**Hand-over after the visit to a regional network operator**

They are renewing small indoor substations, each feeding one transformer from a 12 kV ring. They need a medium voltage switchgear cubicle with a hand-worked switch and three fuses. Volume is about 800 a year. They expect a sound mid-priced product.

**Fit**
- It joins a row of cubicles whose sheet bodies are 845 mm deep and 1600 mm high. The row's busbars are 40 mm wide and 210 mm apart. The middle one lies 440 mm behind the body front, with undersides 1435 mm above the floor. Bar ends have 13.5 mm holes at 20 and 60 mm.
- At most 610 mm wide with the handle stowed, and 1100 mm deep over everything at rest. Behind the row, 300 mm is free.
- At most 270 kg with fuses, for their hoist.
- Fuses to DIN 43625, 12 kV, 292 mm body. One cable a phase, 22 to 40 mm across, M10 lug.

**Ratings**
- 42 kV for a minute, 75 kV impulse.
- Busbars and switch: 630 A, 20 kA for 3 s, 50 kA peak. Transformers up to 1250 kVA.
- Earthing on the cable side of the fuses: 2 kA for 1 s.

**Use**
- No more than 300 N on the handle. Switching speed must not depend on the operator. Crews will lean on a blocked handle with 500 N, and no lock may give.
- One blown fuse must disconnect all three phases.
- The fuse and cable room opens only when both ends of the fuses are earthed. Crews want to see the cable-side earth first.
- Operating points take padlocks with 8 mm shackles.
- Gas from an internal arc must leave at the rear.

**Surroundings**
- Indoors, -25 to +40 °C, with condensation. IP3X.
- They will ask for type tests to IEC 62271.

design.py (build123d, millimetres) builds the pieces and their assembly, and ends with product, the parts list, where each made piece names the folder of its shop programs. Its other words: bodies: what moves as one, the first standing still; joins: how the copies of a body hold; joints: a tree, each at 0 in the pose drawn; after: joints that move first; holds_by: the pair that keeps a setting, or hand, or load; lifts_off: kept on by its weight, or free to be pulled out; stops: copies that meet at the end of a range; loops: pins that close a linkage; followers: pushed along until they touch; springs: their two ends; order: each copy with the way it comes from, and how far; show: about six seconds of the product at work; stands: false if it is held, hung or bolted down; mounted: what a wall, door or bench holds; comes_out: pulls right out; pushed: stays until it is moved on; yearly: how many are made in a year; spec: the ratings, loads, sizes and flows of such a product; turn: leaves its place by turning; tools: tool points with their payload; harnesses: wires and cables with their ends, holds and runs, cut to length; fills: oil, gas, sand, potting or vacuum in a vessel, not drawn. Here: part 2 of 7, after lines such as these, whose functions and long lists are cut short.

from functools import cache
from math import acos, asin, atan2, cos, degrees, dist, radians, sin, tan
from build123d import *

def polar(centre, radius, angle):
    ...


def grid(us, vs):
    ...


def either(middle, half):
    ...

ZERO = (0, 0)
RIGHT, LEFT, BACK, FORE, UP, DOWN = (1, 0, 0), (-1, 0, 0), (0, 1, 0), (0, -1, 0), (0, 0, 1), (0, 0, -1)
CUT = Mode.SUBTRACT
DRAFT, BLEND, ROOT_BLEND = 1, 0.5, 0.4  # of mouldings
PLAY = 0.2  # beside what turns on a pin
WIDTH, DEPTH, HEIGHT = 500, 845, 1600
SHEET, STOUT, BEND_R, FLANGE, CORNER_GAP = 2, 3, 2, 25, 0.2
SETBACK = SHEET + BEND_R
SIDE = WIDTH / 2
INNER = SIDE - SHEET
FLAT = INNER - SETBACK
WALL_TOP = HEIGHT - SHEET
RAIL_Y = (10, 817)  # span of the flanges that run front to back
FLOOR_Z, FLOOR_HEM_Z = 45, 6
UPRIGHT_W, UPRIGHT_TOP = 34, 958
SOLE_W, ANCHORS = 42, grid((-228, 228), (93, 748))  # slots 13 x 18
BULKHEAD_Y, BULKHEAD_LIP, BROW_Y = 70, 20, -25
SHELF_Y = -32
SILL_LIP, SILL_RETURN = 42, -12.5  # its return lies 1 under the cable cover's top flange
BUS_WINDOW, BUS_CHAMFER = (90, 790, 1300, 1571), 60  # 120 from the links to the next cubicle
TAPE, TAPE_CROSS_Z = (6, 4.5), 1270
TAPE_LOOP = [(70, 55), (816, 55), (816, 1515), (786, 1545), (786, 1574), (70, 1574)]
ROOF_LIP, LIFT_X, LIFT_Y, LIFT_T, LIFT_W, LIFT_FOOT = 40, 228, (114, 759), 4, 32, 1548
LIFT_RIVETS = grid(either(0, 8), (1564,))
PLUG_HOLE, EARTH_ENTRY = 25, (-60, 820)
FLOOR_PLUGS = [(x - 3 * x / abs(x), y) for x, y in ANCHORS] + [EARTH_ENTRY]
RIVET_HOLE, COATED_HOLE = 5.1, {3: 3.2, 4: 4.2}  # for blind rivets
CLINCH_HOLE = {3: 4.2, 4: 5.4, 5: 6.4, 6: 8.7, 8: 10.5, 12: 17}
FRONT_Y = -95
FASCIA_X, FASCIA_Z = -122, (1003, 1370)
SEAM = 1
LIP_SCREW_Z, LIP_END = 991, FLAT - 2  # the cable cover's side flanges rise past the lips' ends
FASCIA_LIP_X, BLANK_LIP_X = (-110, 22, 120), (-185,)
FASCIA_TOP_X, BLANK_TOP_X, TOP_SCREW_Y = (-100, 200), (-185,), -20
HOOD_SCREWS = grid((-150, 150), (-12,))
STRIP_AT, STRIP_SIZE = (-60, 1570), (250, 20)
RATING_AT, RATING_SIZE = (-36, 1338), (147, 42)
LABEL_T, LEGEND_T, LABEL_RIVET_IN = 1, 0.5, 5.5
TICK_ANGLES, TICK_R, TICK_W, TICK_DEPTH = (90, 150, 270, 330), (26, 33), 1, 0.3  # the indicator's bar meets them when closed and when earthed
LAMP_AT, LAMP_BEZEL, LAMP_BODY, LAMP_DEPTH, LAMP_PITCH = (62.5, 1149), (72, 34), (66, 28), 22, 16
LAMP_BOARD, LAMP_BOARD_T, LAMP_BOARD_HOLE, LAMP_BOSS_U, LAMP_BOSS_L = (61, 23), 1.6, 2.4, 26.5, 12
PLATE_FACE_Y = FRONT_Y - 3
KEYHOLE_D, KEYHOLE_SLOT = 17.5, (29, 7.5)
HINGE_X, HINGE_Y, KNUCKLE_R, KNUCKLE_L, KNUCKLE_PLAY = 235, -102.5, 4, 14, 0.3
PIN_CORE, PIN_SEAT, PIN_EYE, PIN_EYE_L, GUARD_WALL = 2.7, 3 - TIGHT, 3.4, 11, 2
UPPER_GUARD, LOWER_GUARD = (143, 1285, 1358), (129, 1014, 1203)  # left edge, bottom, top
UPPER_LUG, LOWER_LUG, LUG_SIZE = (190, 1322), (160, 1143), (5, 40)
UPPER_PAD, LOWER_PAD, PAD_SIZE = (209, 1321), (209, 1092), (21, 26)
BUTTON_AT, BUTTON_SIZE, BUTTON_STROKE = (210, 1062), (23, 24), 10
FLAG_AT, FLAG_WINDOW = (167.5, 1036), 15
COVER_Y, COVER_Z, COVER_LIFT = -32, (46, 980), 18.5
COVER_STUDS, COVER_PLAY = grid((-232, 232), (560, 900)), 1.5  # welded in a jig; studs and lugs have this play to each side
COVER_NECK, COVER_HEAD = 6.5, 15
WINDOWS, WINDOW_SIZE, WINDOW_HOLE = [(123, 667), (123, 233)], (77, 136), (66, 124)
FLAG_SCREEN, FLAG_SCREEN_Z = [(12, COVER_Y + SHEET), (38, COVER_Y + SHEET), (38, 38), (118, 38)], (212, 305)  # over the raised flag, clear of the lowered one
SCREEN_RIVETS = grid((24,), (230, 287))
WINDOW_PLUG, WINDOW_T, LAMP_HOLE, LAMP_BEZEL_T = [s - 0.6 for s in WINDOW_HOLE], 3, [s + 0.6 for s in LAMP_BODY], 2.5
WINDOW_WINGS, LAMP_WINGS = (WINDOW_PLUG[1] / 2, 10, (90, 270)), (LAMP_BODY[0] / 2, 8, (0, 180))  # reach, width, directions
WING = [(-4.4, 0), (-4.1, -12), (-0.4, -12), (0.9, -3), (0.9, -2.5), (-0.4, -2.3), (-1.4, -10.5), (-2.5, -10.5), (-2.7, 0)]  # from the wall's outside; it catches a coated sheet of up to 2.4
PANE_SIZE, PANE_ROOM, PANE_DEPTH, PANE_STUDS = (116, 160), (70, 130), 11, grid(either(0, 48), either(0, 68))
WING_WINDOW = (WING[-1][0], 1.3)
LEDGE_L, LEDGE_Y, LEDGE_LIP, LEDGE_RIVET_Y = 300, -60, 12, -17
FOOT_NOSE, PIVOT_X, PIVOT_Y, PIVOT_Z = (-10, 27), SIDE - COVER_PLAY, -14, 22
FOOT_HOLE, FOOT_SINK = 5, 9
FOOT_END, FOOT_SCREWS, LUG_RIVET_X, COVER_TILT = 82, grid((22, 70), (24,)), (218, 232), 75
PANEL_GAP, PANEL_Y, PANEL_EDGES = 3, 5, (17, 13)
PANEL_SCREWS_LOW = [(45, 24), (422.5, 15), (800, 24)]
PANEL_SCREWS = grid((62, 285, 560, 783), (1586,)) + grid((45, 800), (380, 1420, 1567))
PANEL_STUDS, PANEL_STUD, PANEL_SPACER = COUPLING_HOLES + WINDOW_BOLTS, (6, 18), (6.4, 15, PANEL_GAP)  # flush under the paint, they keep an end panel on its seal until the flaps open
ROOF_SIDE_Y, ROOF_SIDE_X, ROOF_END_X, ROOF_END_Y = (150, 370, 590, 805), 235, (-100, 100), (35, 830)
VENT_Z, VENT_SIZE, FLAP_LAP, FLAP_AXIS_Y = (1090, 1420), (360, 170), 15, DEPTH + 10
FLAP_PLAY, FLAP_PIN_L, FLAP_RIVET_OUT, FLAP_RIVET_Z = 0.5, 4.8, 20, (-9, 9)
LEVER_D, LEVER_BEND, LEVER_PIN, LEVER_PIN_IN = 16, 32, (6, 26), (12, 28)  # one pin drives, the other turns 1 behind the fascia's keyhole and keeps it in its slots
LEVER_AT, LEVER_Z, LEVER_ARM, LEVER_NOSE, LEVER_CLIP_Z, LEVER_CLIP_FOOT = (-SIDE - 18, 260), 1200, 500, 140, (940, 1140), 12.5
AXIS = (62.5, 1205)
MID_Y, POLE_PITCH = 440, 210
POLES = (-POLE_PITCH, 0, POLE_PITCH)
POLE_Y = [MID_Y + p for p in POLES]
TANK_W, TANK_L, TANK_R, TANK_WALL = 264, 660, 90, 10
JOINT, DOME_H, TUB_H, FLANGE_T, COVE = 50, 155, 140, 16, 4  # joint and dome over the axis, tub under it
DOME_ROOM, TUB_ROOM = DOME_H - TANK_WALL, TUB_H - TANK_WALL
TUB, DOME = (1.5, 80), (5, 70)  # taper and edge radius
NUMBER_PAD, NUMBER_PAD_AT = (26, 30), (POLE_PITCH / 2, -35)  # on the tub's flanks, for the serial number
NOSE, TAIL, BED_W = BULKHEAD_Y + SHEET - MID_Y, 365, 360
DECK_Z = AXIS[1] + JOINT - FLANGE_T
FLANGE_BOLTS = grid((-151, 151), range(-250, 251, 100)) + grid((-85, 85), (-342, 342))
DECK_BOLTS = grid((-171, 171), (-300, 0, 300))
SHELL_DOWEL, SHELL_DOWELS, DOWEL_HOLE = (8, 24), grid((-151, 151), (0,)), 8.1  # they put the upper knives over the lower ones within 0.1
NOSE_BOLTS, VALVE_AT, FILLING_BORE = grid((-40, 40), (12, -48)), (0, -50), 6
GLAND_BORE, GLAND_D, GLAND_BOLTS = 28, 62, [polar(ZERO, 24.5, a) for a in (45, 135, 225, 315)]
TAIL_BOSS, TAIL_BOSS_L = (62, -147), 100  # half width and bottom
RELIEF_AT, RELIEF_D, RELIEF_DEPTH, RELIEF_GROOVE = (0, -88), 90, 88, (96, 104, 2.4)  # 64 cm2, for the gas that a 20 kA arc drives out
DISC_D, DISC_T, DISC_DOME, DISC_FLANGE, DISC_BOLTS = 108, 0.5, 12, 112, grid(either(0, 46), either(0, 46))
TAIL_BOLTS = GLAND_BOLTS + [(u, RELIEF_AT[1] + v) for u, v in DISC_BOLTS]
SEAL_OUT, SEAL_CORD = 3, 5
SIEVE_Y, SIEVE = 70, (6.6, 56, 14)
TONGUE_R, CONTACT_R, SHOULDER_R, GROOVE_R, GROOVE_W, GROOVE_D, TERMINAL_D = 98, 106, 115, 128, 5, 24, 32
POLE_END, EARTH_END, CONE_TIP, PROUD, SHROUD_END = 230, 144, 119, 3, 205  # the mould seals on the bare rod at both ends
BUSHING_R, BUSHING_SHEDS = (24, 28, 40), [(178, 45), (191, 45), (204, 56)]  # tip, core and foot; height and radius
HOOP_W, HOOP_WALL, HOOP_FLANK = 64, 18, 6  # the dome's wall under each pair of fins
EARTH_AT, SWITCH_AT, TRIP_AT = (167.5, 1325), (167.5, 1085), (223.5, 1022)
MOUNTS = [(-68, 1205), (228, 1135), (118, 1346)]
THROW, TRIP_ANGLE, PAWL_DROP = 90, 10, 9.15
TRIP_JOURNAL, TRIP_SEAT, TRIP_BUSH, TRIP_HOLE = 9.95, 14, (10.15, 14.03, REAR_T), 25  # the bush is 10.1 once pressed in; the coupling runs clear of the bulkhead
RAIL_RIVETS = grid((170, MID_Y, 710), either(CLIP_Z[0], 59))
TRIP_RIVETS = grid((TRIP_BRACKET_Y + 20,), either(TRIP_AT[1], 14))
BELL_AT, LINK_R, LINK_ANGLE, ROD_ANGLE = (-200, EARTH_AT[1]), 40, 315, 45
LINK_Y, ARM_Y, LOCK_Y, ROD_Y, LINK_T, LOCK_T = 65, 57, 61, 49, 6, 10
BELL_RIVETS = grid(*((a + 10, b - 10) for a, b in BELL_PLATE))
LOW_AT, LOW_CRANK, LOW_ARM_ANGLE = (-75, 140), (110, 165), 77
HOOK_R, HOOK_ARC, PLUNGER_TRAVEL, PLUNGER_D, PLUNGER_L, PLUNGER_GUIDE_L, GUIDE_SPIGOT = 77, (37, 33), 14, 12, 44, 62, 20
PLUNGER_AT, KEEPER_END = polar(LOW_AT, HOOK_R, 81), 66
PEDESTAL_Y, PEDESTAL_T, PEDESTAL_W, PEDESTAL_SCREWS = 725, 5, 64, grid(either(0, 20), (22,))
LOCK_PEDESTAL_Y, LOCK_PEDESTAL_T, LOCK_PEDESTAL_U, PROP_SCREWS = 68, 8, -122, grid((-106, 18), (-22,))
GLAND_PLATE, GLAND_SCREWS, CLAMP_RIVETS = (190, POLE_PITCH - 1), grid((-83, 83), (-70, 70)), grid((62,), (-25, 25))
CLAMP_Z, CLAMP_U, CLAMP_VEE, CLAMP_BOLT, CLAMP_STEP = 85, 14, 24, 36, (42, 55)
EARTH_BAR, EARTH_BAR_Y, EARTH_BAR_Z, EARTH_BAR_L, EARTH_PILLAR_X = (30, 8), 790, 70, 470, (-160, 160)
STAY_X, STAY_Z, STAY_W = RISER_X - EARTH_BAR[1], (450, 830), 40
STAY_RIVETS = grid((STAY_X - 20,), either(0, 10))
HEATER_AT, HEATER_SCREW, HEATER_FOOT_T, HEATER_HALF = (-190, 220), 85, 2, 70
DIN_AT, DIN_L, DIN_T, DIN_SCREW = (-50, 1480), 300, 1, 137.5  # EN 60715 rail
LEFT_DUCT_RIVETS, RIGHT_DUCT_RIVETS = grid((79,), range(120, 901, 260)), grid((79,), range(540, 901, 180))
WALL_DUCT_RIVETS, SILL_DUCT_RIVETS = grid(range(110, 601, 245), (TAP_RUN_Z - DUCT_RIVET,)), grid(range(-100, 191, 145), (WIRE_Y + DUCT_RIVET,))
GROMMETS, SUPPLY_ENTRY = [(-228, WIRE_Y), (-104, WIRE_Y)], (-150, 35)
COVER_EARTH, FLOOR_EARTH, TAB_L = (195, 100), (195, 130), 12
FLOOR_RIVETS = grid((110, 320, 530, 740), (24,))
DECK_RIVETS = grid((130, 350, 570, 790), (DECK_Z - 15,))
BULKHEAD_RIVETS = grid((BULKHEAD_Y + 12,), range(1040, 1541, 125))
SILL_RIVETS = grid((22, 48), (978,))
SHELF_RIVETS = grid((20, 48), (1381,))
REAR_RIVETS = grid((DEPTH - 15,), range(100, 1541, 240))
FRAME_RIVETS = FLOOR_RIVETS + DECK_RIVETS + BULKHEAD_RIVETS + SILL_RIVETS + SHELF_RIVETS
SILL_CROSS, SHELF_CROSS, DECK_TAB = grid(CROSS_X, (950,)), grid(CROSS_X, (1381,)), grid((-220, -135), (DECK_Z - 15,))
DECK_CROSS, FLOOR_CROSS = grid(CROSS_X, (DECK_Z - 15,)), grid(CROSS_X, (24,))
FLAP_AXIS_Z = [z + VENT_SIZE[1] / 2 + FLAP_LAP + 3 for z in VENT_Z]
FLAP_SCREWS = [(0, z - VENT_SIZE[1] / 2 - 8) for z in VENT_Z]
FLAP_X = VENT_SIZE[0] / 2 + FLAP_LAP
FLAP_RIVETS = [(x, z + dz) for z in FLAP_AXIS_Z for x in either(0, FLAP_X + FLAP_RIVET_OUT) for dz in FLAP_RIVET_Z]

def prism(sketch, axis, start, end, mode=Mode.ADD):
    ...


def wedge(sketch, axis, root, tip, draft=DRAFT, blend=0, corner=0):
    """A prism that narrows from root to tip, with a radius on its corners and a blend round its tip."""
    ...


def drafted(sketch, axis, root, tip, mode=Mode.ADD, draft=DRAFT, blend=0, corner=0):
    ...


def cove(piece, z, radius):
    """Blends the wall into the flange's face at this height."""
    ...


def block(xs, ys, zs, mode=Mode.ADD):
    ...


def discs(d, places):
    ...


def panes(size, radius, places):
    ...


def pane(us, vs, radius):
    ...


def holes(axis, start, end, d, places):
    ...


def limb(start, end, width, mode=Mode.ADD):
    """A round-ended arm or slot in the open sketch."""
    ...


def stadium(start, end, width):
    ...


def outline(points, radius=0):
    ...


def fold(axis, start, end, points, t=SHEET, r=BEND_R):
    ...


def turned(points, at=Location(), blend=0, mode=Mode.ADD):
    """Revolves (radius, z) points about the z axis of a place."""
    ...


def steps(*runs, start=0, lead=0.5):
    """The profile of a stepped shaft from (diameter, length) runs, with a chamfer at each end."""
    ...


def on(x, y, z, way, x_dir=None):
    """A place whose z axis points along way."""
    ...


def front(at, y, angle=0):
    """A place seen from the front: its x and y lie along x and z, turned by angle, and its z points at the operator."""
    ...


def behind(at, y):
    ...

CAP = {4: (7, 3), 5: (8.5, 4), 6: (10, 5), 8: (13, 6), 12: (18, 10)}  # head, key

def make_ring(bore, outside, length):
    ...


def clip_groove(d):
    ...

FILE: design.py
# ======================================================================== frame

def lift_rivets():
    return [(y + dy, z) for y in LIFT_Y for dy, z in LIFT_RIVETS]


def lift_points():
    return grid((LIFT_X, -LIFT_X), LIFT_Y)


@cache
def side_wall():
    y0, y1, z0, z1 = BUS_WINDOW
    with BuildPart() as wall:
        block((INNER, SIDE), (SETBACK, DEPTH), (SETBACK, WALL_TOP - SETBACK))
        block((INNER, SIDE), (0, BULKHEAD_Y + FLANGE), (UPRIGHT_TOP + 3, WALL_TOP))
        fold("y", *RAIL_Y, [(SIDE - SOLE_W, 0), (SIDE, 0), (SIDE, FLANGE)])
        fold("y", BULKHEAD_Y + FLANGE + 3, RAIL_Y[1], [(SIDE, WALL_TOP - FLANGE), (SIDE, WALL_TOP), (SIDE - ROOF_LIP, WALL_TOP)])
        fold("z", SETBACK, UPRIGHT_TOP, [(SIDE - UPRIGHT_W, 0), (SIDE, 0), (SIDE, FLANGE)])
        with BuildSketch(Plane.YZ.offset(INNER)) as window:
            with Locations((y0, z0)):
                Rectangle(y1 - y0, z1 - z0, align=Align.MIN)
            chamfer(window.vertices().group_by(Axis.Y)[-1], BUS_CHAMFER)
            fillet(window.vertices(), 12)
        extrude(amount=SHEET, mode=CUT)
        with BuildSketch(Plane.XZ):
            for x, z in COVER_STUDS[2:]:
                limb((x, z - 0.5), (x, z + COVER_LIFT), COVER_NECK + 2 * COVER_PLAY)
                with Locations((x, z + COVER_LIFT)):
                    Circle(COVER_HEAD / 2 + COVER_PLAY)
        extrude(amount=-SHEET, mode=CUT)
        with BuildSketch():
            with Locations(*ANCHORS[2:]):
                SlotOverall(18, 13, rotation=90)
        extrude(amount=SHEET, mode=CUT)
        prism(panes((40, 24), 3, [(EARTH_BAR_Y, EARTH_BAR_Z + 7)]), "x", INNER, SIDE, CUT)
        holes("x", INNER, SIDE, 9, PANEL_STUDS)
        holes("x", INNER, SIDE, RIVET_HOLE, FRAME_RIVETS + REAR_RIVETS + lift_rivets())
        holes("z", WALL_TOP - SHEET, WALL_TOP, 13, grid((LIFT_X,), LIFT_Y))
        holes("x", INNER, SIDE, CLINCH_HOLE[6], PANEL_SCREWS)
        holes("x", INNER, SIDE, 6.6, PANEL_SCREWS_LOW)
        holes("z", WALL_TOP - SHEET, WALL_TOP, CLINCH_HOLE[6], grid((ROOF_SIDE_X,), ROOF_SIDE_Y))
        holes("x", INNER, SIDE, 4.5, FOOT_SCREWS)
    return wall.part


def make_right_wall():
    with BuildPart() as wall:
        add(side_wall())
        holes("x", INNER, SIDE, RIVET_HOLE, RAIL_RIVETS + TRIP_RIVETS + RIGHT_DUCT_RIVETS + WALL_DUCT_RIVETS)
    return wall.part


def make_left_wall():
    with BuildPart() as wall:
        mirror(side_wall(), Plane.YZ)
        holes("x", -SIDE, -INNER, RIVET_HOLE, LEFT_DUCT_RIVETS)
    return wall.part


def make_wall_seal():
    """Squeezed to 3 by the end panel or by the next cubicle's seal, it shuts the wall's openings and parts the busbar room from the cable room."""
    wide, t = TAPE
    with BuildPart() as seal:
        with BuildSketch():
            offset(outline(TAPE_LOOP), wide / 2, mode=Mode.ADD)
            offset(outline(TAPE_LOOP), -wide / 2, mode=CUT)
            limb(*((y, TAPE_CROSS_Z) for y, _ in TAPE_LOOP[:2]), wide - 0.1)
        extrude(amount=t)
    return seal.part


def make_lifting_bracket():
    """Its nut takes an M12 eye bolt for the crane, and a plain bolt in service. The origin lies on the nut's axis."""
    top, wall = WALL_TOP - SHEET, INNER - LIFT_X
    with BuildPart() as bracket:
        fold("y", *either(0, LIFT_W / 2), [(wall, LIFT_FOOT), (wall, top), (-18, top)], LIFT_T, LIFT_T)
        holes("z", top - LIFT_T, top, CLINCH_HOLE[12], [ZERO])
        holes("x", wall - LIFT_T, wall, RIVET_HOLE, LIFT_RIVETS)
    return bracket.part


def gland_screws():
    return [(AXIS[0] + u, y + v) for y in POLE_Y for u, v in GLAND_SCREWS]


def pedestal_screws():
    return [(LOW_AT[0] + u, PEDESTAL_Y + v) for u, v in PEDESTAL_SCREWS]


def prop_screws():
    return [(LOW_AT[0] + u, LOCK_PEDESTAL_Y + v) for u, v in PROP_SCREWS]


def floor_nuts():
    return gland_screws() + pedestal_screws() + grid(EARTH_PILLAR_X, (EARTH_BAR_Y,)) + [FLOOR_EARTH]


def heater_screws():
    return grid(HEATER_AT[:1], either(HEATER_AT[1], HEATER_SCREW))


def make_floor():
    rear = DEPTH - SHEET
    with BuildPart() as floor:
        fold("x", -FLAT, FLAT, [(rear, FLOOR_HEM_Z), (rear, FLOOR_Z), (SHEET, FLOOR_Z), (SHEET, FLOOR_Z - 22)])
        fold("y", *RAIL_Y, [(INNER, FLOOR_HEM_Z), (INNER, FLOOR_Z), (-INNER, FLOOR_Z), (-INNER, FLOOR_HEM_Z)])
        prism(panes((142, 170), 8, grid(AXIS[:1], POLE_Y)), "z", 0, FLOOR_Z, CUT)
        holes("z", FLOOR_Z - SHEET, FLOOR_Z, PLUG_HOLE, FLOOR_PLUGS)
        holes("z", 0, FLOOR_Z, CLINCH_HOLE[6], floor_nuts())
        holes("z", 0, FLOOR_Z, 6.6, prop_screws())
        holes("z", 0, FLOOR_Z, CLINCH_HOLE[5], heater_screws())
        holes("x", -SIDE, SIDE, RIVET_HOLE, FLOOR_RIVETS)
        holes("x", -SIDE, SIDE, CLINCH_HOLE[6], PANEL_SCREWS_LOW)
        holes("x", -SIDE, SIDE, CLINCH_HOLE[4], FOOT_SCREWS)
        holes("y", rear - SHEET, rear, RIVET_HOLE, FLOOR_CROSS)
    return floor.part


def make_deck():
    fore, rear, hem = BULKHEAD_Y + SHEET, DEPTH - SHEET, DECK_Z - FLANGE
    opening = either(AXIS[0], 160)
    with BuildPart() as deck:
        fold("x", -FLAT, FLAT, [(rear, hem), (rear, DECK_Z), (fore + SETBACK, DECK_Z)])
        fold("x", -FLAT + SETBACK, opening[0], [(fore + FLANGE, DECK_Z), (fore, DECK_Z), (fore, hem)])
        fold("y", fore + BULKHEAD_LIP, RAIL_Y[1], [(INNER, hem), (INNER, DECK_Z), (-INNER, DECK_Z), (-INNER, hem)])
        prism(pane(opening, (0, MID_Y + TAIL - 8), 8), "z", hem, DECK_Z, CUT)
        prism(pane(either(AXIS[0], TAIL_BOSS[0] + 3), (MID_Y, MID_Y + TAIL + 0.3), 2), "z", hem, DECK_Z, CUT)
        holes("z", hem, DECK_Z, CLINCH_HOLE[6], [(AXIS[0] + u, MID_Y + v) for u, v in DECK_BOLTS])
        holes("x", -SIDE, SIDE, RIVET_HOLE, DECK_RIVETS)
        holes("y", fore, fore + SHEET, RIVET_HOLE, DECK_TAB)
        holes("y", rear - SHEET, rear, RIVET_HOLE, DECK_CROSS)
    return deck.part


def off_axis(places):
    return [(AXIS[0] + u, AXIS[1] + v) for u, v in places]


def make_bulkhead():
    y = BULKHEAD_Y
    with BuildPart() as wall:
        fold("x", -FLAT, FLAT, [(BROW_Y, WALL_TOP - SHEET), (y, WALL_TOP - SHEET), (y, SILL_CROSS[0][1] - 10)])
        fold("z", FASCIA_Z[0] + 5, WALL_TOP - 10, [(-INNER, y + BULKHEAD_LIP), (-INNER, y), (INNER, y), (INNER, y + BULKHEAD_LIP)])
        holes("x", -SIDE, SIDE, RIVET_HOLE, BULKHEAD_RIVETS)
        holes("z", WALL_TOP - SHEET, WALL_TOP, CLINCH_HOLE[6], HOOD_SCREWS + grid(ROOF_END_X, ROOF_END_Y[:1]))
        holes("z", WALL_TOP - SHEET, WALL_TOP, 20, [SUPPLY_ENTRY])
        for d, places in ((RIVET_HOLE, SILL_CROSS + SHELF_CROSS + DECK_TAB + BELL_RIVETS), (42, [AXIS]), (9, off_axis(NOSE_BOLTS)), (26, off_axis([VALVE_AT])),
                          (CLINCH_HOLE[8], MOUNTS), (10.5, [BELL_AT]), (TRIP_HOLE, [TRIP_AT]), (CLINCH_HOLE[5], grid(either(DIN_AT[0], DIN_SCREW), DIN_AT[1:]))):
            holes("y", y, y + SHEET, d, places)
    return wall.part


def make_sill():
    top, hem, lap = FASCIA_Z[0], FASCIA_Z[0] - SILL_LIP, COVER_Z[1] - SHEET - SEAM
    with BuildPart() as sill:
        fold("x", -FLAT, FLAT, [(BULKHEAD_Y, SILL_CROSS[0][1] - 10), (BULKHEAD_Y, top), (0, top), (0, lap), (SILL_RETURN, lap)])
        fold("y", 6, BULKHEAD_Y - 6, [(INNER, hem), (INNER, top), (-INNER, top), (-INNER, hem)])
        prism(pane((-199, -139), (14, 54), 3), "z", hem, top, CUT)
        holes("z", hem, top, 20, GROMMETS)
        holes("z", hem, top, RIVET_HOLE, SILL_DUCT_RIVETS)
        holes("x", -SIDE, SIDE, RIVET_HOLE, SILL_RIVETS)
        holes("y", BULKHEAD_Y - SHEET, BULKHEAD_Y, RIVET_HOLE, SILL_CROSS)
        holes("y", 0, SHEET, CLINCH_HOLE[5], grid(FASCIA_LIP_X + BLANK_LIP_X, (LIP_SCREW_Z,)))
    return sill.part


def make_shelf():
    low = FASCIA_Z[1] - 2 * SHEET
    with BuildPart() as shelf:
        fold("x", -FLAT, FLAT, [(SHELF_Y, low), (BULKHEAD_Y, low), (BULKHEAD_Y, low + FLANGE)])
        fold("y", 6, BULKHEAD_Y - 6, [(-INNER, low + FLANGE), (-INNER, low), (INNER, low), (INNER, low + FLANGE)])
        prism(pane(either(FASCIA_X, 6), (SHELF_Y - 5, 2), 2), "z", low, low + SHEET, CUT)
        holes("z", low, low + SHEET, 20, GROMMETS)
        holes("z", low, low + SHEET, CLINCH_HOLE[5], grid(FASCIA_TOP_X + BLANK_TOP_X, (TOP_SCREW_Y,)))
        holes("x", -SIDE, SIDE, RIVET_HOLE, SHELF_RIVETS)
        holes("y", BULKHEAD_Y - SHEET, BULKHEAD_Y, RIVET_HOLE, SHELF_CROSS)
    return shelf.part


def stay_rivets():
    return [(x, z + dz) for z in STAY_Z for x, dz in STAY_RIVETS]


def make_rear_wall():
    hem = DEPTH - FLANGE
    with BuildPart() as wall:
        fold("x", -FLAT, FLAT, [(DEPTH, 0), (DEPTH, WALL_TOP), (hem, WALL_TOP)])
        fold("z", 0, WALL_TOP - 6, [(INNER, hem), (INNER, DEPTH), (-INNER, DEPTH), (-INNER, hem)])
        prism(panes(VENT_SIZE, 10, grid((0,), VENT_Z)), "y", hem, DEPTH, CUT)
        holes("x", -SIDE, SIDE, RIVET_HOLE, REAR_RIVETS)
        holes("y", DEPTH - SHEET, DEPTH, RIVET_HOLE, DECK_CROSS + FLOOR_CROSS + FLAP_RIVETS + stay_rivets())
        holes("y", DEPTH - SHEET, DEPTH, CLINCH_HOLE[4], FLAP_SCREWS)
        holes("z", WALL_TOP - SHEET, WALL_TOP, CLINCH_HOLE[6], grid(ROOF_END_X, ROOF_END_Y[1:]))
    return wall.part


def roof_screws():
    return grid(either(0, ROOF_SIDE_X), ROOF_SIDE_Y) + [(x, y) for y in ROOF_END_Y for x in ROOF_END_X]


def make_roof():
    with BuildPart() as roof:
        prism(pane((-SIDE, SIDE), (SEAM, DEPTH), 2), "z", 0, SHEET)
        holes("z", 0, SHEET, 6.6, roof_screws())
        holes("z", 0, SHEET, 13, lift_points())
        holes("z", 0, SHEET, 28, [SUPPLY_ENTRY])
    return roof.part


def make_relief_flap():
    """Hangs from its two ears; a nylon screw keeps hands out, and tears at 0.15 bar. The origin lies on the hinge."""
    face, drop = DEPTH - FLAP_AXIS_Y, VENT_SIZE[1] + 2 * FLAP_LAP + 3
    with BuildPart() as flap:
        fold("z", -drop, -3, [(-FLAP_X, 7), (-FLAP_X, face), (FLAP_X, face), (FLAP_X, 7)])
        with BuildSketch(Plane.YZ.offset(-FLAP_X), Plane.YZ.offset(FLAP_X - SHEET)):
            limb((0.5, -10), (0.5, 0.5), 13)
        extrude(amount=SHEET)
        holes("x", -FLAP_X, FLAP_X, 5.3, [ZERO])
        holes("y", face, face + SHEET, 4.8, [(0, FLAP_SCREWS[0][1] - FLAP_AXIS_Z[0])])
    return flap.part


def make_flap_bracket():
    face = DEPTH - FLAP_AXIS_Y
    with BuildPart() as bracket:
        fold("z", -18, 18, [(FLAP_X + FLAP_PLAY, 7), (FLAP_X + FLAP_PLAY, face), (FLAP_X + 30, face)])
        holes("x", 0, SIDE, 5.2, [ZERO])
        holes("y", face, face + SHEET, RIVET_HOLE, grid((FLAP_X + FLAP_RIVET_OUT,), FLAP_RIVET_Z))
    return bracket.part


def make_flap_pin():
    with BuildPart() as pin:
        turned(steps((9, 1.5), (5, FLAP_PIN_L), clip_groove(4), (5, 1.5), start=-1.5, lead=0.3))
    return pin.part


@cache
def make_right_end_panel():
    x = SIDE + PANEL_GAP
    with BuildPart() as panel:
        fold("z", 0, HEIGHT, [(x + PANEL_EDGES[1], DEPTH), (x, DEPTH), (x, PANEL_Y), (x + PANEL_EDGES[0], PANEL_Y)])
        holes("x", x, x + SHEET, 6.6, PANEL_SCREWS + PANEL_SCREWS_LOW)
        holes("x", x, x + SHEET, PANEL_STUD[0], PANEL_STUDS)
    return panel.part


def make_left_end_panel():
    with BuildPart() as panel:
        mirror(make_right_end_panel(), Plane.YZ)
        holes("x", -WIDTH, 0, COATED_HOLE[4], grid(LEVER_AT[1:], LEVER_CLIP_Z))
    return panel.part


@cache
def make_right_foot():
    """Lies between wall and end panel. Its nose carries the cable cover, whose pivot rises and tilts in the slot."""
    top = COVER_Z[0]
    with BuildPart() as foot:
        with BuildSketch(Plane.YZ) as side:
            Polygon((FOOT_NOSE[0], 0), (FOOT_END, 0), (FOOT_END, top), (COVER_Y, top), (COVER_Y, FOOT_NOSE[1]), align=None)
            fillet(side.vertices(), 4)
            limb((PIVOT_Y, PIVOT_Z + COVER_PLAY / 2), (PIVOT_Y, top), CAP[5][0] + COVER_PLAY, CUT)
        extrude(amount=PANEL_GAP)
        holes("x", 0, PANEL_GAP, 6.6, PANEL_SCREWS_LOW[:1])
        with Locations(*(on(PANEL_GAP, y, z, RIGHT) for y, z in FOOT_SCREWS)):
            CounterSinkHole(FOOT_HOLE / 2, FOOT_SINK / 2, counter_sink_angle=90)
    return foot.part


def make_left_foot():
    with BuildPart() as foot:
        mirror(make_right_foot(), Plane.YZ)
    return foot.part


def make_gland_plate():
    with BuildPart() as plate:
        prism(panes(GLAND_PLATE, 3, [ZERO]), "z", 0, SHEET)
        for d, places in ((60, [ZERO]), (6.6, GLAND_SCREWS), (RIVET_HOLE, CLAMP_RIVETS)):
            holes("z", 0, SHEET, d, places)
    return plate.part


def make_cable_cone():
    """A stepped grommet, cut to the cable on site."""
    with BuildPart() as cone:
        turned(steps((65, 3), (60, SHEET), (70, 4), (54, 8), (44, 8), (34, 8), (24, 8), start=-SHEET - 3, lead=1))
        turned(steps((49, 14.5), (39, 8), (29, 8), (19, 8), start=-SHEET - 3, lead=0), mode=CUT)
    return cone.part


def make_clamp_bracket():
    with BuildPart() as bracket:
        fold("y", *either(0, CLAMP_BOLT + 13), [(CLAMP_U, CLAMP_Z + 15), (CLAMP_U, CLAMP_STEP[1]), CLAMP_STEP, (CLAMP_STEP[0], 0), (73, 0)])
        holes("z", 0, SHEET, RIVET_HOLE, CLAMP_RIVETS)
        holes("x", 0, 20, 9, grid(either(0, CLAMP_BOLT), (CLAMP_Z,)))
    return bracket.part


def make_cable_saddle():
    """A vee that is shut at 20: on a cable of 22 to 40 its ears stand 2 to 24 off the bracket."""
    u, vee, tip = CLAMP_U, CLAMP_VEE, CLAMP_BOLT + 11
    with BuildPart() as saddle:
        fold("z", -12.5, 12.5, [(u, -tip), (u, -vee), (u - vee, 0), (u, vee), (u, tip)], STOUT, [STOUT, 9, STOUT])
        holes("x", 0, 20, 9, grid(either(0, CLAMP_BOLT), (0,)))
    return saddle.part


def make_lever():
    with BuildPart() as lever:
        with BuildLine() as path:
            FilletPolyline((0, 0, -LEVER_ARM), (0, 0, 0), (0, LEVER_NOSE, 0), radius=LEVER_BEND)
        with BuildSketch(Plane.XY.offset(-LEVER_ARM)):
            Circle(LEVER_D / 2)
        sweep(path=path.line)
        chamfer([end.edge() for end in lever.faces().filter_by(GeomType.PLANE)], 1)
        holes("z", -LEVER_D, LEVER_D, LEVER_PIN[0], [(0, LEVER_NOSE - inset) for inset in LEVER_PIN_IN])
    return lever.part


def make_lever_grip():
    with BuildPart() as grip:
        turned(steps((22, 113), start=-3, lead=2))
        holes("z", 0, 110, 15.4, [ZERO])
    return grip.part


def make_lever_clip():
    with BuildPart() as clip:
        with BuildSketch():
            Circle(8.5)
            with Locations((LEVER_CLIP_FOOT - 3.5, 0)):
                Rectangle(8, 11)
                Rectangle(7, 10, mode=CUT)
            Circle(8, mode=CUT)
            with Locations((-8, 0)):
                Rectangle(8, 20, mode=CUT)
        extrude(amount=6, both=True)
        holes("x", 11, 14, 4.1, [ZERO])
    return clip.part


# ======================================================================== front

def front_tray(xs, zs, y, sides=0, top=0, bottom=0):
    """A cover with its face at y and four flanges that reach back to the given depths, with closed corners."""
    (x0, x1), (z0, z1) = xs, zs
    fold("z", z0 + SETBACK, z1 - SETBACK, [(x0, sides), (x0, y), (x1, y), (x1, sides)])
    fold("x", x0 + SETBACK, x1 - SETBACK, [(top, z1), (y, z1), (y, z0), (bottom, z0)])
    for x in (x0, x1 - SHEET):
        block((x, x + SHEET), (y + SETBACK + 1, sides), zs)
    for z, reach in ((z0, bottom), (z1 - SHEET, top)):
        block((x0 + SHEET + CORNER_GAP, x1 - SHEET - CORNER_GAP), (y + SETBACK + 1, reach), (z, z + SHEET))


def screwed_tray(xs, lip_screws, top_screws):
    """A front tray that is screwed to the shelf, and by a lip to the sill."""
    z0, z1 = FASCIA_Z
    front_tray(xs, FASCIA_Z, FRONT_Y, bottom=-SETBACK)
    fold("x", max(xs[0] + SETBACK, -LIP_END), min(xs[1] - SETBACK, LIP_END), [(-FLANGE, z0), (-SHEET, z0), (-SHEET, LIP_SCREW_Z - 7)])
    holes("y", -SHEET, 0, 5.5, grid(lip_screws, (LIP_SCREW_Z,)))
    holes("z", z1 - SHEET, z1, 5.5, grid(top_screws, (TOP_SCREW_Y,)))


def label_rivets(at, size):
    return grid(either(at[0], size[0] / 2 - LABEL_RIVET_IN), at[1:])


def make_hood():
    low = FASCIA_Z[1] + SEAM
    with BuildPart() as hood:
        front_tray((-SIDE, SIDE), (low, HEIGHT), FRONT_Y, bottom=-8)
        holes("z", WALL_TOP, HEIGHT, 6.6, HOOD_SCREWS)
        holes("z", low, low + SHEET, 9, grid(FASCIA_TOP_X + BLANK_TOP_X, (TOP_SCREW_Y,)))
        holes("y", FRONT_Y, FRONT_Y + SHEET, COATED_HOLE[3], label_rivets(STRIP_AT, STRIP_SIZE))
    return hood.part


def make_blank_panel():
    with BuildPart() as panel:
        screwed_tray((-SIDE, FASCIA_X - SEAM), BLANK_LIP_X, BLANK_TOP_X)
    return panel.part


def plate_screws(guard):
    x0, z0, z1 = guard
    return grid((x0 + 10, HINGE_X - 14), (z0 + 10, z1 - 10))


def dial_ticks():
    return [[polar(AXIS, r, angle) for r in TICK_R] for angle in TICK_ANGLES]


def keyhole(socket, wider=0):
    """The earth's keyhole is a cross, for both ends of the stroke; the switch's frees the lever only when it has been swung back."""
    with BuildSketch() as sketch:
        with Locations(socket):
            Circle((KEYHOLE_D + wider) / 2)
            for turn in (0, THROW) if socket == EARTH_AT else (0,):
                SlotOverall(*(s + wider for s in KEYHOLE_SLOT), rotation=90 - turn)
    return sketch.sketch


def make_fascia(engraved=True):
    face = (FRONT_Y, FRONT_Y + SHEET)
    with BuildPart() as fascia:
        screwed_tray((FASCIA_X, SIDE), FASCIA_LIP_X, FASCIA_TOP_X)
        for d, places in ((46.5, [AXIS]), (FLAG_WINDOW, [FLAG_AT]), (COATED_HOLE[3], label_rivets(RATING_AT, RATING_SIZE)),
                          (CLINCH_HOLE[3], plate_screws(UPPER_GUARD) + plate_screws(LOWER_GUARD))):
            holes("y", *face, d, places)
        for socket in (EARTH_AT, SWITCH_AT):
            prism(keyhole(socket, 1), "y", *face, CUT)
        prism(panes(LAMP_HOLE, 1, [LAMP_AT]), "y", *face, CUT)
        prism(panes([s + 2 for s in BUTTON_SIZE], 2, [BUTTON_AT]), "y", *face, CUT)
        prism(panes((LUG_SIZE[0] + 0.2, 30.2), 0.1, [UPPER_LUG, LOWER_LUG]), "y", *face, CUT)
        if engraved:
            for tick in dial_ticks():
                prism(stadium(*tick, TICK_W), "y", FRONT_Y, FRONT_Y + TICK_DEPTH, CUT)
    return fascia.part


def label(size):
    with BuildPart() as plate:
        prism(panes(size, 1, [ZERO]), "z", 0, LABEL_T)
        holes("z", 0, LABEL_T, COATED_HOLE[3], label_rivets(ZERO, size))
    return plate.part


def make_label_strip():
    return label(STRIP_SIZE)


def make_rating_plate():
    return label(RATING_SIZE)


def make_padlock_lug():
    t, high = LUG_SIZE
    with BuildPart() as lug:
        with BuildSketch(Plane.YZ) as outline:
            Rectangle(high, 23, align=(Align.CENTER, Align.MIN))
            fillet(outline.vertices().group_by(Axis.Y)[-1], 5)
            Rectangle(30, 6, align=(Align.CENTER, Align.MAX))
            with Locations((0, 15.5)):
                Circle(4.25, mode=CUT)
        extrude(amount=t / 2, both=True)
    return lug.part


def control_openings(socket, lug):
    """The lever's keyhole and the lug's slot."""
    with BuildSketch() as sketch:
        add(keyhole(socket))
        with Locations(lug):
            Rectangle(*(s + 0.6 for s in LUG_SIZE))
        if socket == SWITCH_AT:
            with Locations(BUTTON_AT):
                RectangleRounded(*(s + 1 for s in BUTTON_SIZE), 2.5)
            with Locations(FLAG_AT):
                Circle(FLAG_WINDOW / 2)
    return sketch.sketch


def legend_field(guard, pad, play):
    x0, z0, z1 = guard
    rim = 4 + play
    with BuildSketch() as sketch:
        add(pane((x0 + rim, HINGE_X - KNUCKLE_R - rim), (z0 + rim - 2, z1 - rim + 2), 1))
        add(panes([s + 2 * play for s in PAD_SIZE], 1, [pad]), mode=CUT)
    return sketch.sketch


def socket_plate(guard, socket, lug, pad, reamed):
    """The seats of the hinge pins are cored with draft, and reamed."""
    x0, z0, z1 = guard
    with BuildPart() as knuckle:
        drafted(pane(either(HINGE_X, KNUCKLE_R + 0.1), either(0, KNUCKLE_L / 2), 0.5), "y", PLATE_FACE_Y, HINGE_Y - KNUCKLE_R - 1)
        prism(stadium((HINGE_X, HINGE_Y + 0.2), (HINGE_X, FRONT_Y), 2 * KNUCKLE_R + 0.4), "z", -KNUCKLE_L, KNUCKLE_L, Mode.INTERSECT)
    with BuildPart() as plate:
        prism(pane((x0, HINGE_X + KNUCKLE_R + 1), (z0, z1), 0.8), "y", PLATE_FACE_Y, FRONT_Y)
        prism(legend_field(guard, pad, 0), "y", PLATE_FACE_Y, PLATE_FACE_Y + LEGEND_T, CUT)
        prism(panes(PAD_SIZE, 1, [pad]), "y", PLATE_FACE_Y - 1, PLATE_FACE_Y)
        fillet(plate.faces().filter_by(Axis.Y).sort_by(Axis.Y)[-2].edges(), ROOT_BLEND)
        drafted(panes([s - 3 for s in PAD_SIZE], 1, [pad]), "y", FRONT_Y, FRONT_Y - 1.8, CUT, blend=BLEND)
        for z in (z0 + KNUCKLE_L / 2, z1 - KNUCKLE_L / 2):
            add(Pos(0, 0, z) * knuckle.part)
            drafted(panes((4, KNUCKLE_L - 4), 1, [(HINGE_X, z)]), "y", FRONT_Y, PLATE_FACE_Y - 1, CUT, blend=BLEND)
        for mouth, far in ((z0, z0 + KNUCKLE_L), (z1, z1 - KNUCKLE_L)):
            drafted(discs(PIN_CORE, [(HINGE_X, HINGE_Y)]), "z", mouth, far, CUT, 0.55)
        if reamed:
            holes("z", z0, z1, PIN_SEAT, [(HINGE_X, HINGE_Y)])
        prism(control_openings(socket, lug), "y", PLATE_FACE_Y - 1, FRONT_Y, CUT)
        holes("y", PLATE_FACE_Y, FRONT_Y, 3.4, plate_screws(guard))
    return plate.part


def legend(guard, socket, lug, pad):
    ys = (PLATE_FACE_Y, PLATE_FACE_Y + LEGEND_T)
    with BuildPart() as plate:
        prism(legend_field(guard, pad, ROOT_BLEND), "y", *ys)
        prism(control_openings(socket, lug), "y", *ys, CUT)
        holes("y", *ys, 3.4, plate_screws(guard))
    return plate.part


def guard_room(guard):
    """The hollow of a guard, open to the rear and toward its hinge."""
    x0, z0, z1 = guard
    return wedge(pane((x0 + GUARD_WALL, HINGE_X - KNUCKLE_R + 0.5), (z0 + GUARD_WALL, z1 - GUARD_WALL), 0.7), "y", PLATE_FACE_Y, HINGE_Y - KNUCKLE_R + GUARD_WALL, blend=BLEND)


def guard_knuckle(guard):
    return guard[1] + KNUCKLE_L + KNUCKLE_PLAY, guard[2] - KNUCKLE_L - KNUCKLE_PLAY


def clear_guard(guard, lug):
    x0, z0, z1 = guard
    x1, face = HINGE_X - KNUCKLE_R - 0.5, HINGE_Y - KNUCKLE_R
    low, high = knuckle = guard_knuckle(guard)
    with BuildPart() as lid:
        drafted(pane((x0, x1), (z0, z1), 0.8), "y", PLATE_FACE_Y, face)
        add(guard_room(guard), mode=CUT)
        block((x1 - 1, HINGE_X), (face, face + GUARD_WALL), knuckle)
        block((HINGE_X - KNUCKLE_R, HINGE_X), (face, HINGE_Y), knuckle)
        prism(discs(2 * KNUCKLE_R, [(HINGE_X, HINGE_Y)]), "z", *knuckle)
        fillet(lid.edges().sort_by_distance((HINGE_X - KNUCKLE_R, face + GUARD_WALL, (low + high) / 2))[0], ROOT_BLEND)
        drafted(pane((HINGE_X - KNUCKLE_R + 0.6 * GUARD_WALL, HINGE_X + KNUCKLE_R - GUARD_WALL), (low + PIN_EYE_L + 1.5, high - PIN_EYE_L - 1.5), 1), "y", PLATE_FACE_Y, face + GUARD_WALL, CUT, blend=BLEND)
        for mouth, floor in ((low, low + PIN_EYE_L), (high, high - PIN_EYE_L)):
            drafted(discs(PIN_EYE, [(HINGE_X, HINGE_Y)]), "z", mouth, floor, CUT, 0.6)
        prism(panes((LUG_SIZE[0] + 10, LUG_SIZE[1] + 6), 2, [(lug[0] - 2, lug[1])]), "y", face, face + GUARD_WALL, CUT)
    return lid.part


def make_earth_socket_plate(reamed=True):
    return socket_plate(UPPER_GUARD, EARTH_AT, UPPER_LUG, UPPER_PAD, reamed)


def make_switch_socket_plate(reamed=True):
    return socket_plate(LOWER_GUARD, SWITCH_AT, LOWER_LUG, LOWER_PAD, reamed)


def make_earth_legend():
    return legend(UPPER_GUARD, EARTH_AT, UPPER_LUG, UPPER_PAD)


def make_switch_legend():
    return legend(LOWER_GUARD, SWITCH_AT, LOWER_LUG, LOWER_PAD)


def make_earth_guard():
    return clear_guard(UPPER_GUARD, UPPER_LUG)


def make_switch_guard():
    return clear_guard(LOWER_GUARD, LOWER_LUG)


def wing(section, reach, width, angle):
    """A section at a wall's outside, between drafted flanks."""
    flanks = wedge(pane((0, 2 * reach), either(0, width / 2), 1), "z", 0, -LAMP_DEPTH)
    return Rot(0, 0, angle) * (flanks & Solid.extrude(Pos(reach, width, 0) * (Plane.XZ * outline(section).face()), (0, -2 * width, 0)))


def snap_wings(reach, width, angles, flange):
    """Hairpin springs that catch behind a sheet, each in a gap of the wall and under its moulding window."""
    for angle in angles:
        add(Rot(0, 0, angle) * wedge(pane(either(reach, 4), either(0, width / 2 + 2), 1), "z", -LAMP_DEPTH, 0), mode=CUT)
        add(wing(WING, reach, width, angle))
        prism(Rot(0, 0, angle) * outline([(reach + u, v) for u, side in zip(WING_WINDOW, (-1, 1)) for v in either(0, side * width / 2)]), "z", 0, flange, CUT)

def lamp_places():
    return grid((-LAMP_PITCH, 0, LAMP_PITCH), (0,))


def lamp_bosses():
    return grid(either(0, LAMP_BOSS_U), (0,))


def make_lamp_housing():
    with BuildPart() as housing:
        prism(panes(LAMP_BEZEL, 2, [ZERO]), "z", 0, LAMP_BEZEL_T)
        drafted(panes(LAMP_BODY, 2.5, [ZERO]), "z", 0, -LAMP_DEPTH)
        cove(housing, 0, ROOT_BLEND)
        drafted(panes([s - 3.6 for s in LAMP_BODY], 1, [ZERO]), "z", -LAMP_DEPTH, 0, CUT, blend=BLEND)
        snap_wings(*LAMP_WINGS, LAMP_BEZEL_T)
        for x, y in lamp_bosses():
            drafted(stadium((x, y), (1.04 * x, y), 4.2), "z", 0, -LAMP_BOSS_L)
        for at in lamp_bosses():
            drafted(discs(1.8, [at]), "z", -LAMP_BOSS_L, -1, CUT, 0.6)
        prism(panes((8, 18), 3, lamp_places()), "z", 0, LAMP_BEZEL_T, CUT)
    return housing.part


def make_lamp_lens():
    """Its stem pipes the light up from the lamp."""
    with BuildPart() as lens:
        prism(panes((10, 20), 4, [ZERO]), "z", -1, 0)
        prism(panes((7.8, 17.8), 2.9, [ZERO]), "z", 0, 3)
        drafted(discs(3.5, [ZERO]), "z", -1, 2 - LAMP_BOSS_L)
    return lens.part


def make_lamp_board():
    with BuildPart() as board:
        prism(panes(LAMP_BOARD, 1, [ZERO]), "z", 0, LAMP_BOARD_T)
        holes("z", 0, LAMP_BOARD_T, LAMP_BOARD_HOLE, lamp_bosses())
    return board.part


def ledge_rivets():
    return grid((AXIS[0], *either(AXIS[0], 125)), (LEDGE_RIVET_Y,))


def lug_rivets():
    return [(side * x, PIVOT_Y) for side in (1, -1) for x in LUG_RIVET_X]


def make_cable_cover():
    z0, z1 = COVER_Z
    with BuildPart() as cover:
        front_tray((-INNER, INNER), COVER_Z, COVER_Y, sides=-0.3, top=-5.5, bottom=-0.3)
        prism(pane(either(0, SIDE - UPRIGHT_W - 2), (-10, 8), 2), "z", z0, z0 + SHEET)  # laps the floor
        prism(panes(WINDOW_HOLE, 2, WINDOWS), "y", COVER_Y, COVER_Y + SHEET, CUT)
        holes("y", COVER_Y, COVER_Y + SHEET, COATED_HOLE[4], SCREEN_RIVETS)
        holes("z", z1 - SHEET, z1, COATED_HOLE[4], ledge_rivets())
        holes("z", z0, z0 + SHEET, COATED_HOLE[4], lug_rivets())
    return cover.part


def make_window():
    with BuildPart() as window:
        prism(panes(WINDOW_SIZE, 3, [ZERO]), "z", 0, WINDOW_T)
        chamfer(window.edges().group_by(Axis.Z)[-1], 1)
        drafted(panes(WINDOW_PLUG, 2.5, [ZERO]), "z", 0, -8)
        cove(window, 0, ROOT_BLEND)
        drafted(panes([s - 3.2 for s in WINDOW_PLUG], 1, [ZERO]), "z", -8, 0, CUT, blend=BLEND)
        snap_wings(*WINDOW_WINGS, WINDOW_T)
    return window.part


def make_inner_pane():
    """Bolted behind a window: pressure in the cable room presses its flange on to the cover."""
    with BuildPart() as cup:
        prism(panes(PANE_SIZE, 6, [ZERO]), "z", 0, WINDOW_T)
        drafted(panes([s + 2 * WINDOW_T for s in PANE_ROOM], 3 + WINDOW_T, [ZERO]), "z", WINDOW_T, PANE_DEPTH + WINDOW_T, blend=1 + WINDOW_T)
        cove(cup, WINDOW_T, 1)
        drafted(panes(PANE_ROOM, 3, [ZERO]), "z", 0, PANE_DEPTH, CUT, blend=1)
        holes("z", 0, WINDOW_T, 7, PANE_STUDS)
    return cup.part


def make_ledge():
    top = COVER_Z[1] + SHEET
    with BuildPart() as ledge:
        fold("x", *either(AXIS[0], LEDGE_L / 2), [(-8, top), (LEDGE_Y, top), (LEDGE_Y, top - LEDGE_LIP)])
        holes("z", top - SHEET, top, COATED_HOLE[4], ledge_rivets())
    return ledge.part


def make_cover_stud():
    with BuildPart() as stud:
        turned(steps((18, 2), (COVER_HEAD, -COVER_Y - SHEET - 2.3), (COVER_NECK, SHEET + 1.3), (COVER_HEAD, 3)))
    return stud.part


def make_cover_lug():
    """Hangs under a corner of the cover; the origin lies over the pivot."""
    drop = COVER_Z[0] - PIVOT_Z
    with BuildPart() as lug:
        fold("y", -10, 10, [(0, -drop), (0, 0), (-38, 0)], STOUT, STOUT)
        prism(discs(20, [(0, -drop)]), "x", -STOUT, 0)
        holes("x", -STOUT, 0, 5, [(0, -drop)])
        holes("z", -STOUT, 0, COATED_HOLE[4], [(x - PIVOT_X, 0) for x in LUG_RIVET_X])
    return lug.part


def make_flag_screen():
    """Dark, and close in front of the raised flag: it hides the flag from the lower window while the earth is off."""
    with BuildPart() as screen:
        fold("z", *FLAG_SCREEN_Z, FLAG_SCREEN)
        holes("y", COVER_Y + SHEET, COVER_Y + 2 * SHEET, COATED_HOLE[4], SCREEN_RIVETS)
    return screen.part


def make_keeper():
    """The slotted plate on the cover: the hook runs through it, and its toe holds the plunger back."""
    x, z, y = LOW_AT[0], LOW_AT[1] + HOOK_R, COVER_Y + SHEET
    with BuildPart() as keeper:
        fold("z", z - 21, z + 17, [(x - 32, y), (x + 1.5, y), (x + 1.5, KEEPER_END - STOUT), (x + 18, KEEPER_END - STOUT)], STOUT, STOUT)
        prism(pane((x - 50, x - 9), either(z, 55), 4), "y", y, y + STOUT)
        prism(pane((ARM_Y - LINK_T - 1.5, KEEPER_END + 5), either(z, 9), 1.5), "x", x - 2, x + 5.5, CUT)
    return keeper.part


# ======================================================================== sealed switch
# The shells have their origin on the rotor's axis, at the middle pole.

def radial(y, angle):
    """The place of a terminal that points away from the axis."""
    return Pos(0, y, 0) * Rot(0, 90 - angle, 0)


def terminal_profile(end):
    """A rod with up to three grooves, which anchor it in the resin and stop the gas."""
    count = min(3, (end - GROOVE_R) // (2 * GROOVE_W))
    grooves = [run for k in range(count) for run in ((TERMINAL_D, GROOVE_W if k else GROOVE_R - TONGUE_R), (GROOVE_D, GROOVE_W))]
    return steps(*grooves, (TERMINAL_D, end - GROOVE_R - (2 * count - 1) * GROOVE_W), start=TONGUE_R, lead=1)


def insert_profile(d, length):
    """A knurled insert with a waist, sunk under z = 0."""
    return steps((d, length / 3), (d - 2, length / 6), (d, length / 2), start=-length, lead=0)


M6_INSERT, M8_INSERT, VALVE_INSERT, SLEEVE, ROTOR_SOCKET, HEAD_INSERT = (12, 21), (15, 18), (22, 24), (40, 51), (36, 42), (30, 21)


def tank_body(inset, to, taper, radius):
    """The tub or the dome, or with an inset the room in it, from the joint to a height."""
    with BuildPart() as body:
        with BuildSketch(Plane.XY.offset(JOINT)):
            RectangleRounded(TANK_W - 2 * inset, TANK_L - 2 * inset, TANK_R - inset)
        extrude(amount=to - JOINT, taper=taper)
        fillet(body.edges().group_by(Axis.Z)[-1 if to > JOINT else 0], radius - inset)
    return body.part


def seal_line(grow):
    return panes((TANK_W + 2 * (SEAL_OUT + grow), TANK_L + 2 * (SEAL_OUT + grow)), TANK_R + SEAL_OUT + grow, [ZERO])


def hanging(half, bottom, radius):
    """The drafted section of what hangs under the lower shell's flange."""
    narrow = half - (JOINT - 2 - bottom) * tan(radians(DRAFT))
    return outline([(-narrow, bottom), (narrow, bottom), (half, JOINT - 2), (-half, JOINT - 2)], radius)


def rib(y, thick, half, bottom, radius=12):
    """Runs round the lower shell, and thins by half a degree a side to the given thickness."""
    root = thick / 2 + (JOINT - bottom) * tan(radians(DRAFT / 2))
    with BuildPart() as web:
        prism(outline([(y - thick / 2, bottom - 1), (y + thick / 2, bottom - 1), (y + root, JOINT), (y - root, JOINT)]), "x", -half - 1, half + 1)
        prism(hanging(half, bottom, radius), "y", y - 2 * root, y + 2 * root, Mode.INTERSECT)
    return web.part


def pole_cones(angle, room):
    """Cones round the terminals, which hold the contacts off the wall and above the dust of the arcs."""
    for y in POLES:
        turned([(0, CONE_TIP), (23, CONE_TIP), (28, room + 1), (0, room + 1)], radial(y, angle))
        turned(terminal_profile(POLE_END), radial(y, angle), mode=CUT)


def make_lower_shell():
    under, floor, cap = JOINT - FLANGE_T, -TUB_ROOM, PROUD - POLE_END
    tip, _, foot = BUSHING_R
    with BuildPart() as shell:
        add(tank_body(0, -TUB_H, *TUB))
        prism(pane(either(0, BED_W / 2), (NOSE, TAIL), 8), "z", under, JOINT)
        cove(shell, under, COVE)
        prism(hanging(55, -70, 12), "y", NOSE, NOSE + 70)
        prism(hanging(*TAIL_BOSS, 12), "y", TAIL - TAIL_BOSS_L, TAIL)
        for k in range(3):  # creepage ribs round nose and tail
            add([rib(NOSE + 8 + 11 * k, 3, 68, -85), rib(TAIL - 12 - 10 * k, 3, TAIL_BOSS[0] + 12, TAIL_BOSS[1] - 15)])
        for y in POLES:
            add(rib(y, 28, TANK_W / 2 + COVE + 1, -105, 10))
            turned([(60, -SHROUD_END), (68, -SHROUD_END), (70, -105), (58, -105)], Pos(0, y, 0), blend=3)
            turned([(0, floor), (0, cap), (tip, cap), (foot, floor)], Pos(0, y, 0))
            turned(steps((48, 22), start=EARTH_END - PROUD - 22, lead=2), radial(y, 180))
        for side in (-1, 1):
            drafted(panes(NUMBER_PAD, 2, [NUMBER_PAD_AT]), "x", side * (TANK_W / 2 - TANK_WALL), side * TANK_W / 2, blend=BLEND)
        turned(steps((26, 27), start=floor - 27, lead=3), Pos(0, SIEVE_Y, 0))
        add(tank_body(TANK_WALL, floor, *TUB), mode=CUT)
        with BuildSketch(Plane.XY.offset(JOINT)):
            add(seal_line(3.25))
            add(seal_line(-3.25), mode=CUT)
        extrude(amount=-0.8 * SEAL_CORD, mode=CUT)
        holes("z", under, JOINT, 9, FLANGE_BOLTS)
        holes("z", under, JOINT, 6.6, DECK_BOLTS)
        holes("z", JOINT - SHELL_DOWEL[1] / 2, JOINT, DOWEL_HOLE, SHELL_DOWELS)
        turned([(0, 0), (GLAND_BORE / 2 + 1.3, 0), (GLAND_BORE / 2, -4), (GLAND_BORE / 2, -70), (0, -70)], behind(ZERO, TAIL), mode=CUT)  # coned, so that the gland's O-ring goes in whole
        turned([(0, 0), (DISC_D / 2 + PLAY, 0), (DISC_D / 2 + PLAY, -DISC_T), (RELIEF_D / 2, -DISC_T), (RELIEF_D / 2, 5 - RELIEF_DEPTH), (RELIEF_D / 2 - 5, -RELIEF_DEPTH), (0, -RELIEF_DEPTH)],
               behind(RELIEF_AT, TAIL), mode=CUT)
        add(front(RELIEF_AT, TAIL - DISC_T) * make_ring(*RELIEF_GROOVE), mode=CUT)
        holes("y", NOSE, NOSE + 80, FILLING_BORE, [VALVE_AT])
        pole_cones(270, TUB_ROOM)
        for y in POLES:
            turned(terminal_profile(EARTH_END), radial(y, 180), mode=CUT)
        for size, at in [(SLEEVE, front(ZERO, NOSE)), (VALVE_INSERT, front(VALVE_AT, NOSE)), (M6_INSERT, Pos(0, SIEVE_Y, floor)),
                         *((M8_INSERT, front(p, NOSE)) for p in NOSE_BOLTS), *((M6_INSERT, behind(p, TAIL)) for p in TAIL_BOLTS)]:
            turned(insert_profile(*size), at, mode=CUT)
    return shell.part


def sheds(core, rows):
    """Profile points of sheds (height, radius) on a core."""
    return [p for z, r in rows for p in ((core, z - 3.5), (r, z - 1.5), (r, z + 1.5), (core, z + 4.5))]


def hoop(y):
    """Thickens the dome from inside, so that the ends of the fins do not crack it before the disc bursts."""
    narrow, wide = either(y, HOOP_W / 2), either(y, HOOP_W / 2 + HOOP_FLANK)
    with BuildPart() as band:
        add(tank_body(TANK_WALL / 2, DOME_H - TANK_WALL / 2, *DOME))
        add(tank_body(HOOP_WALL, DOME_H - HOOP_WALL, *DOME), mode=CUT)
        prism(outline([(v, JOINT) for v in narrow] + [(v, DOME_H) for v in wide[::-1]]), "x", -TANK_W, TANK_W, Mode.INTERSECT)
    return band.part
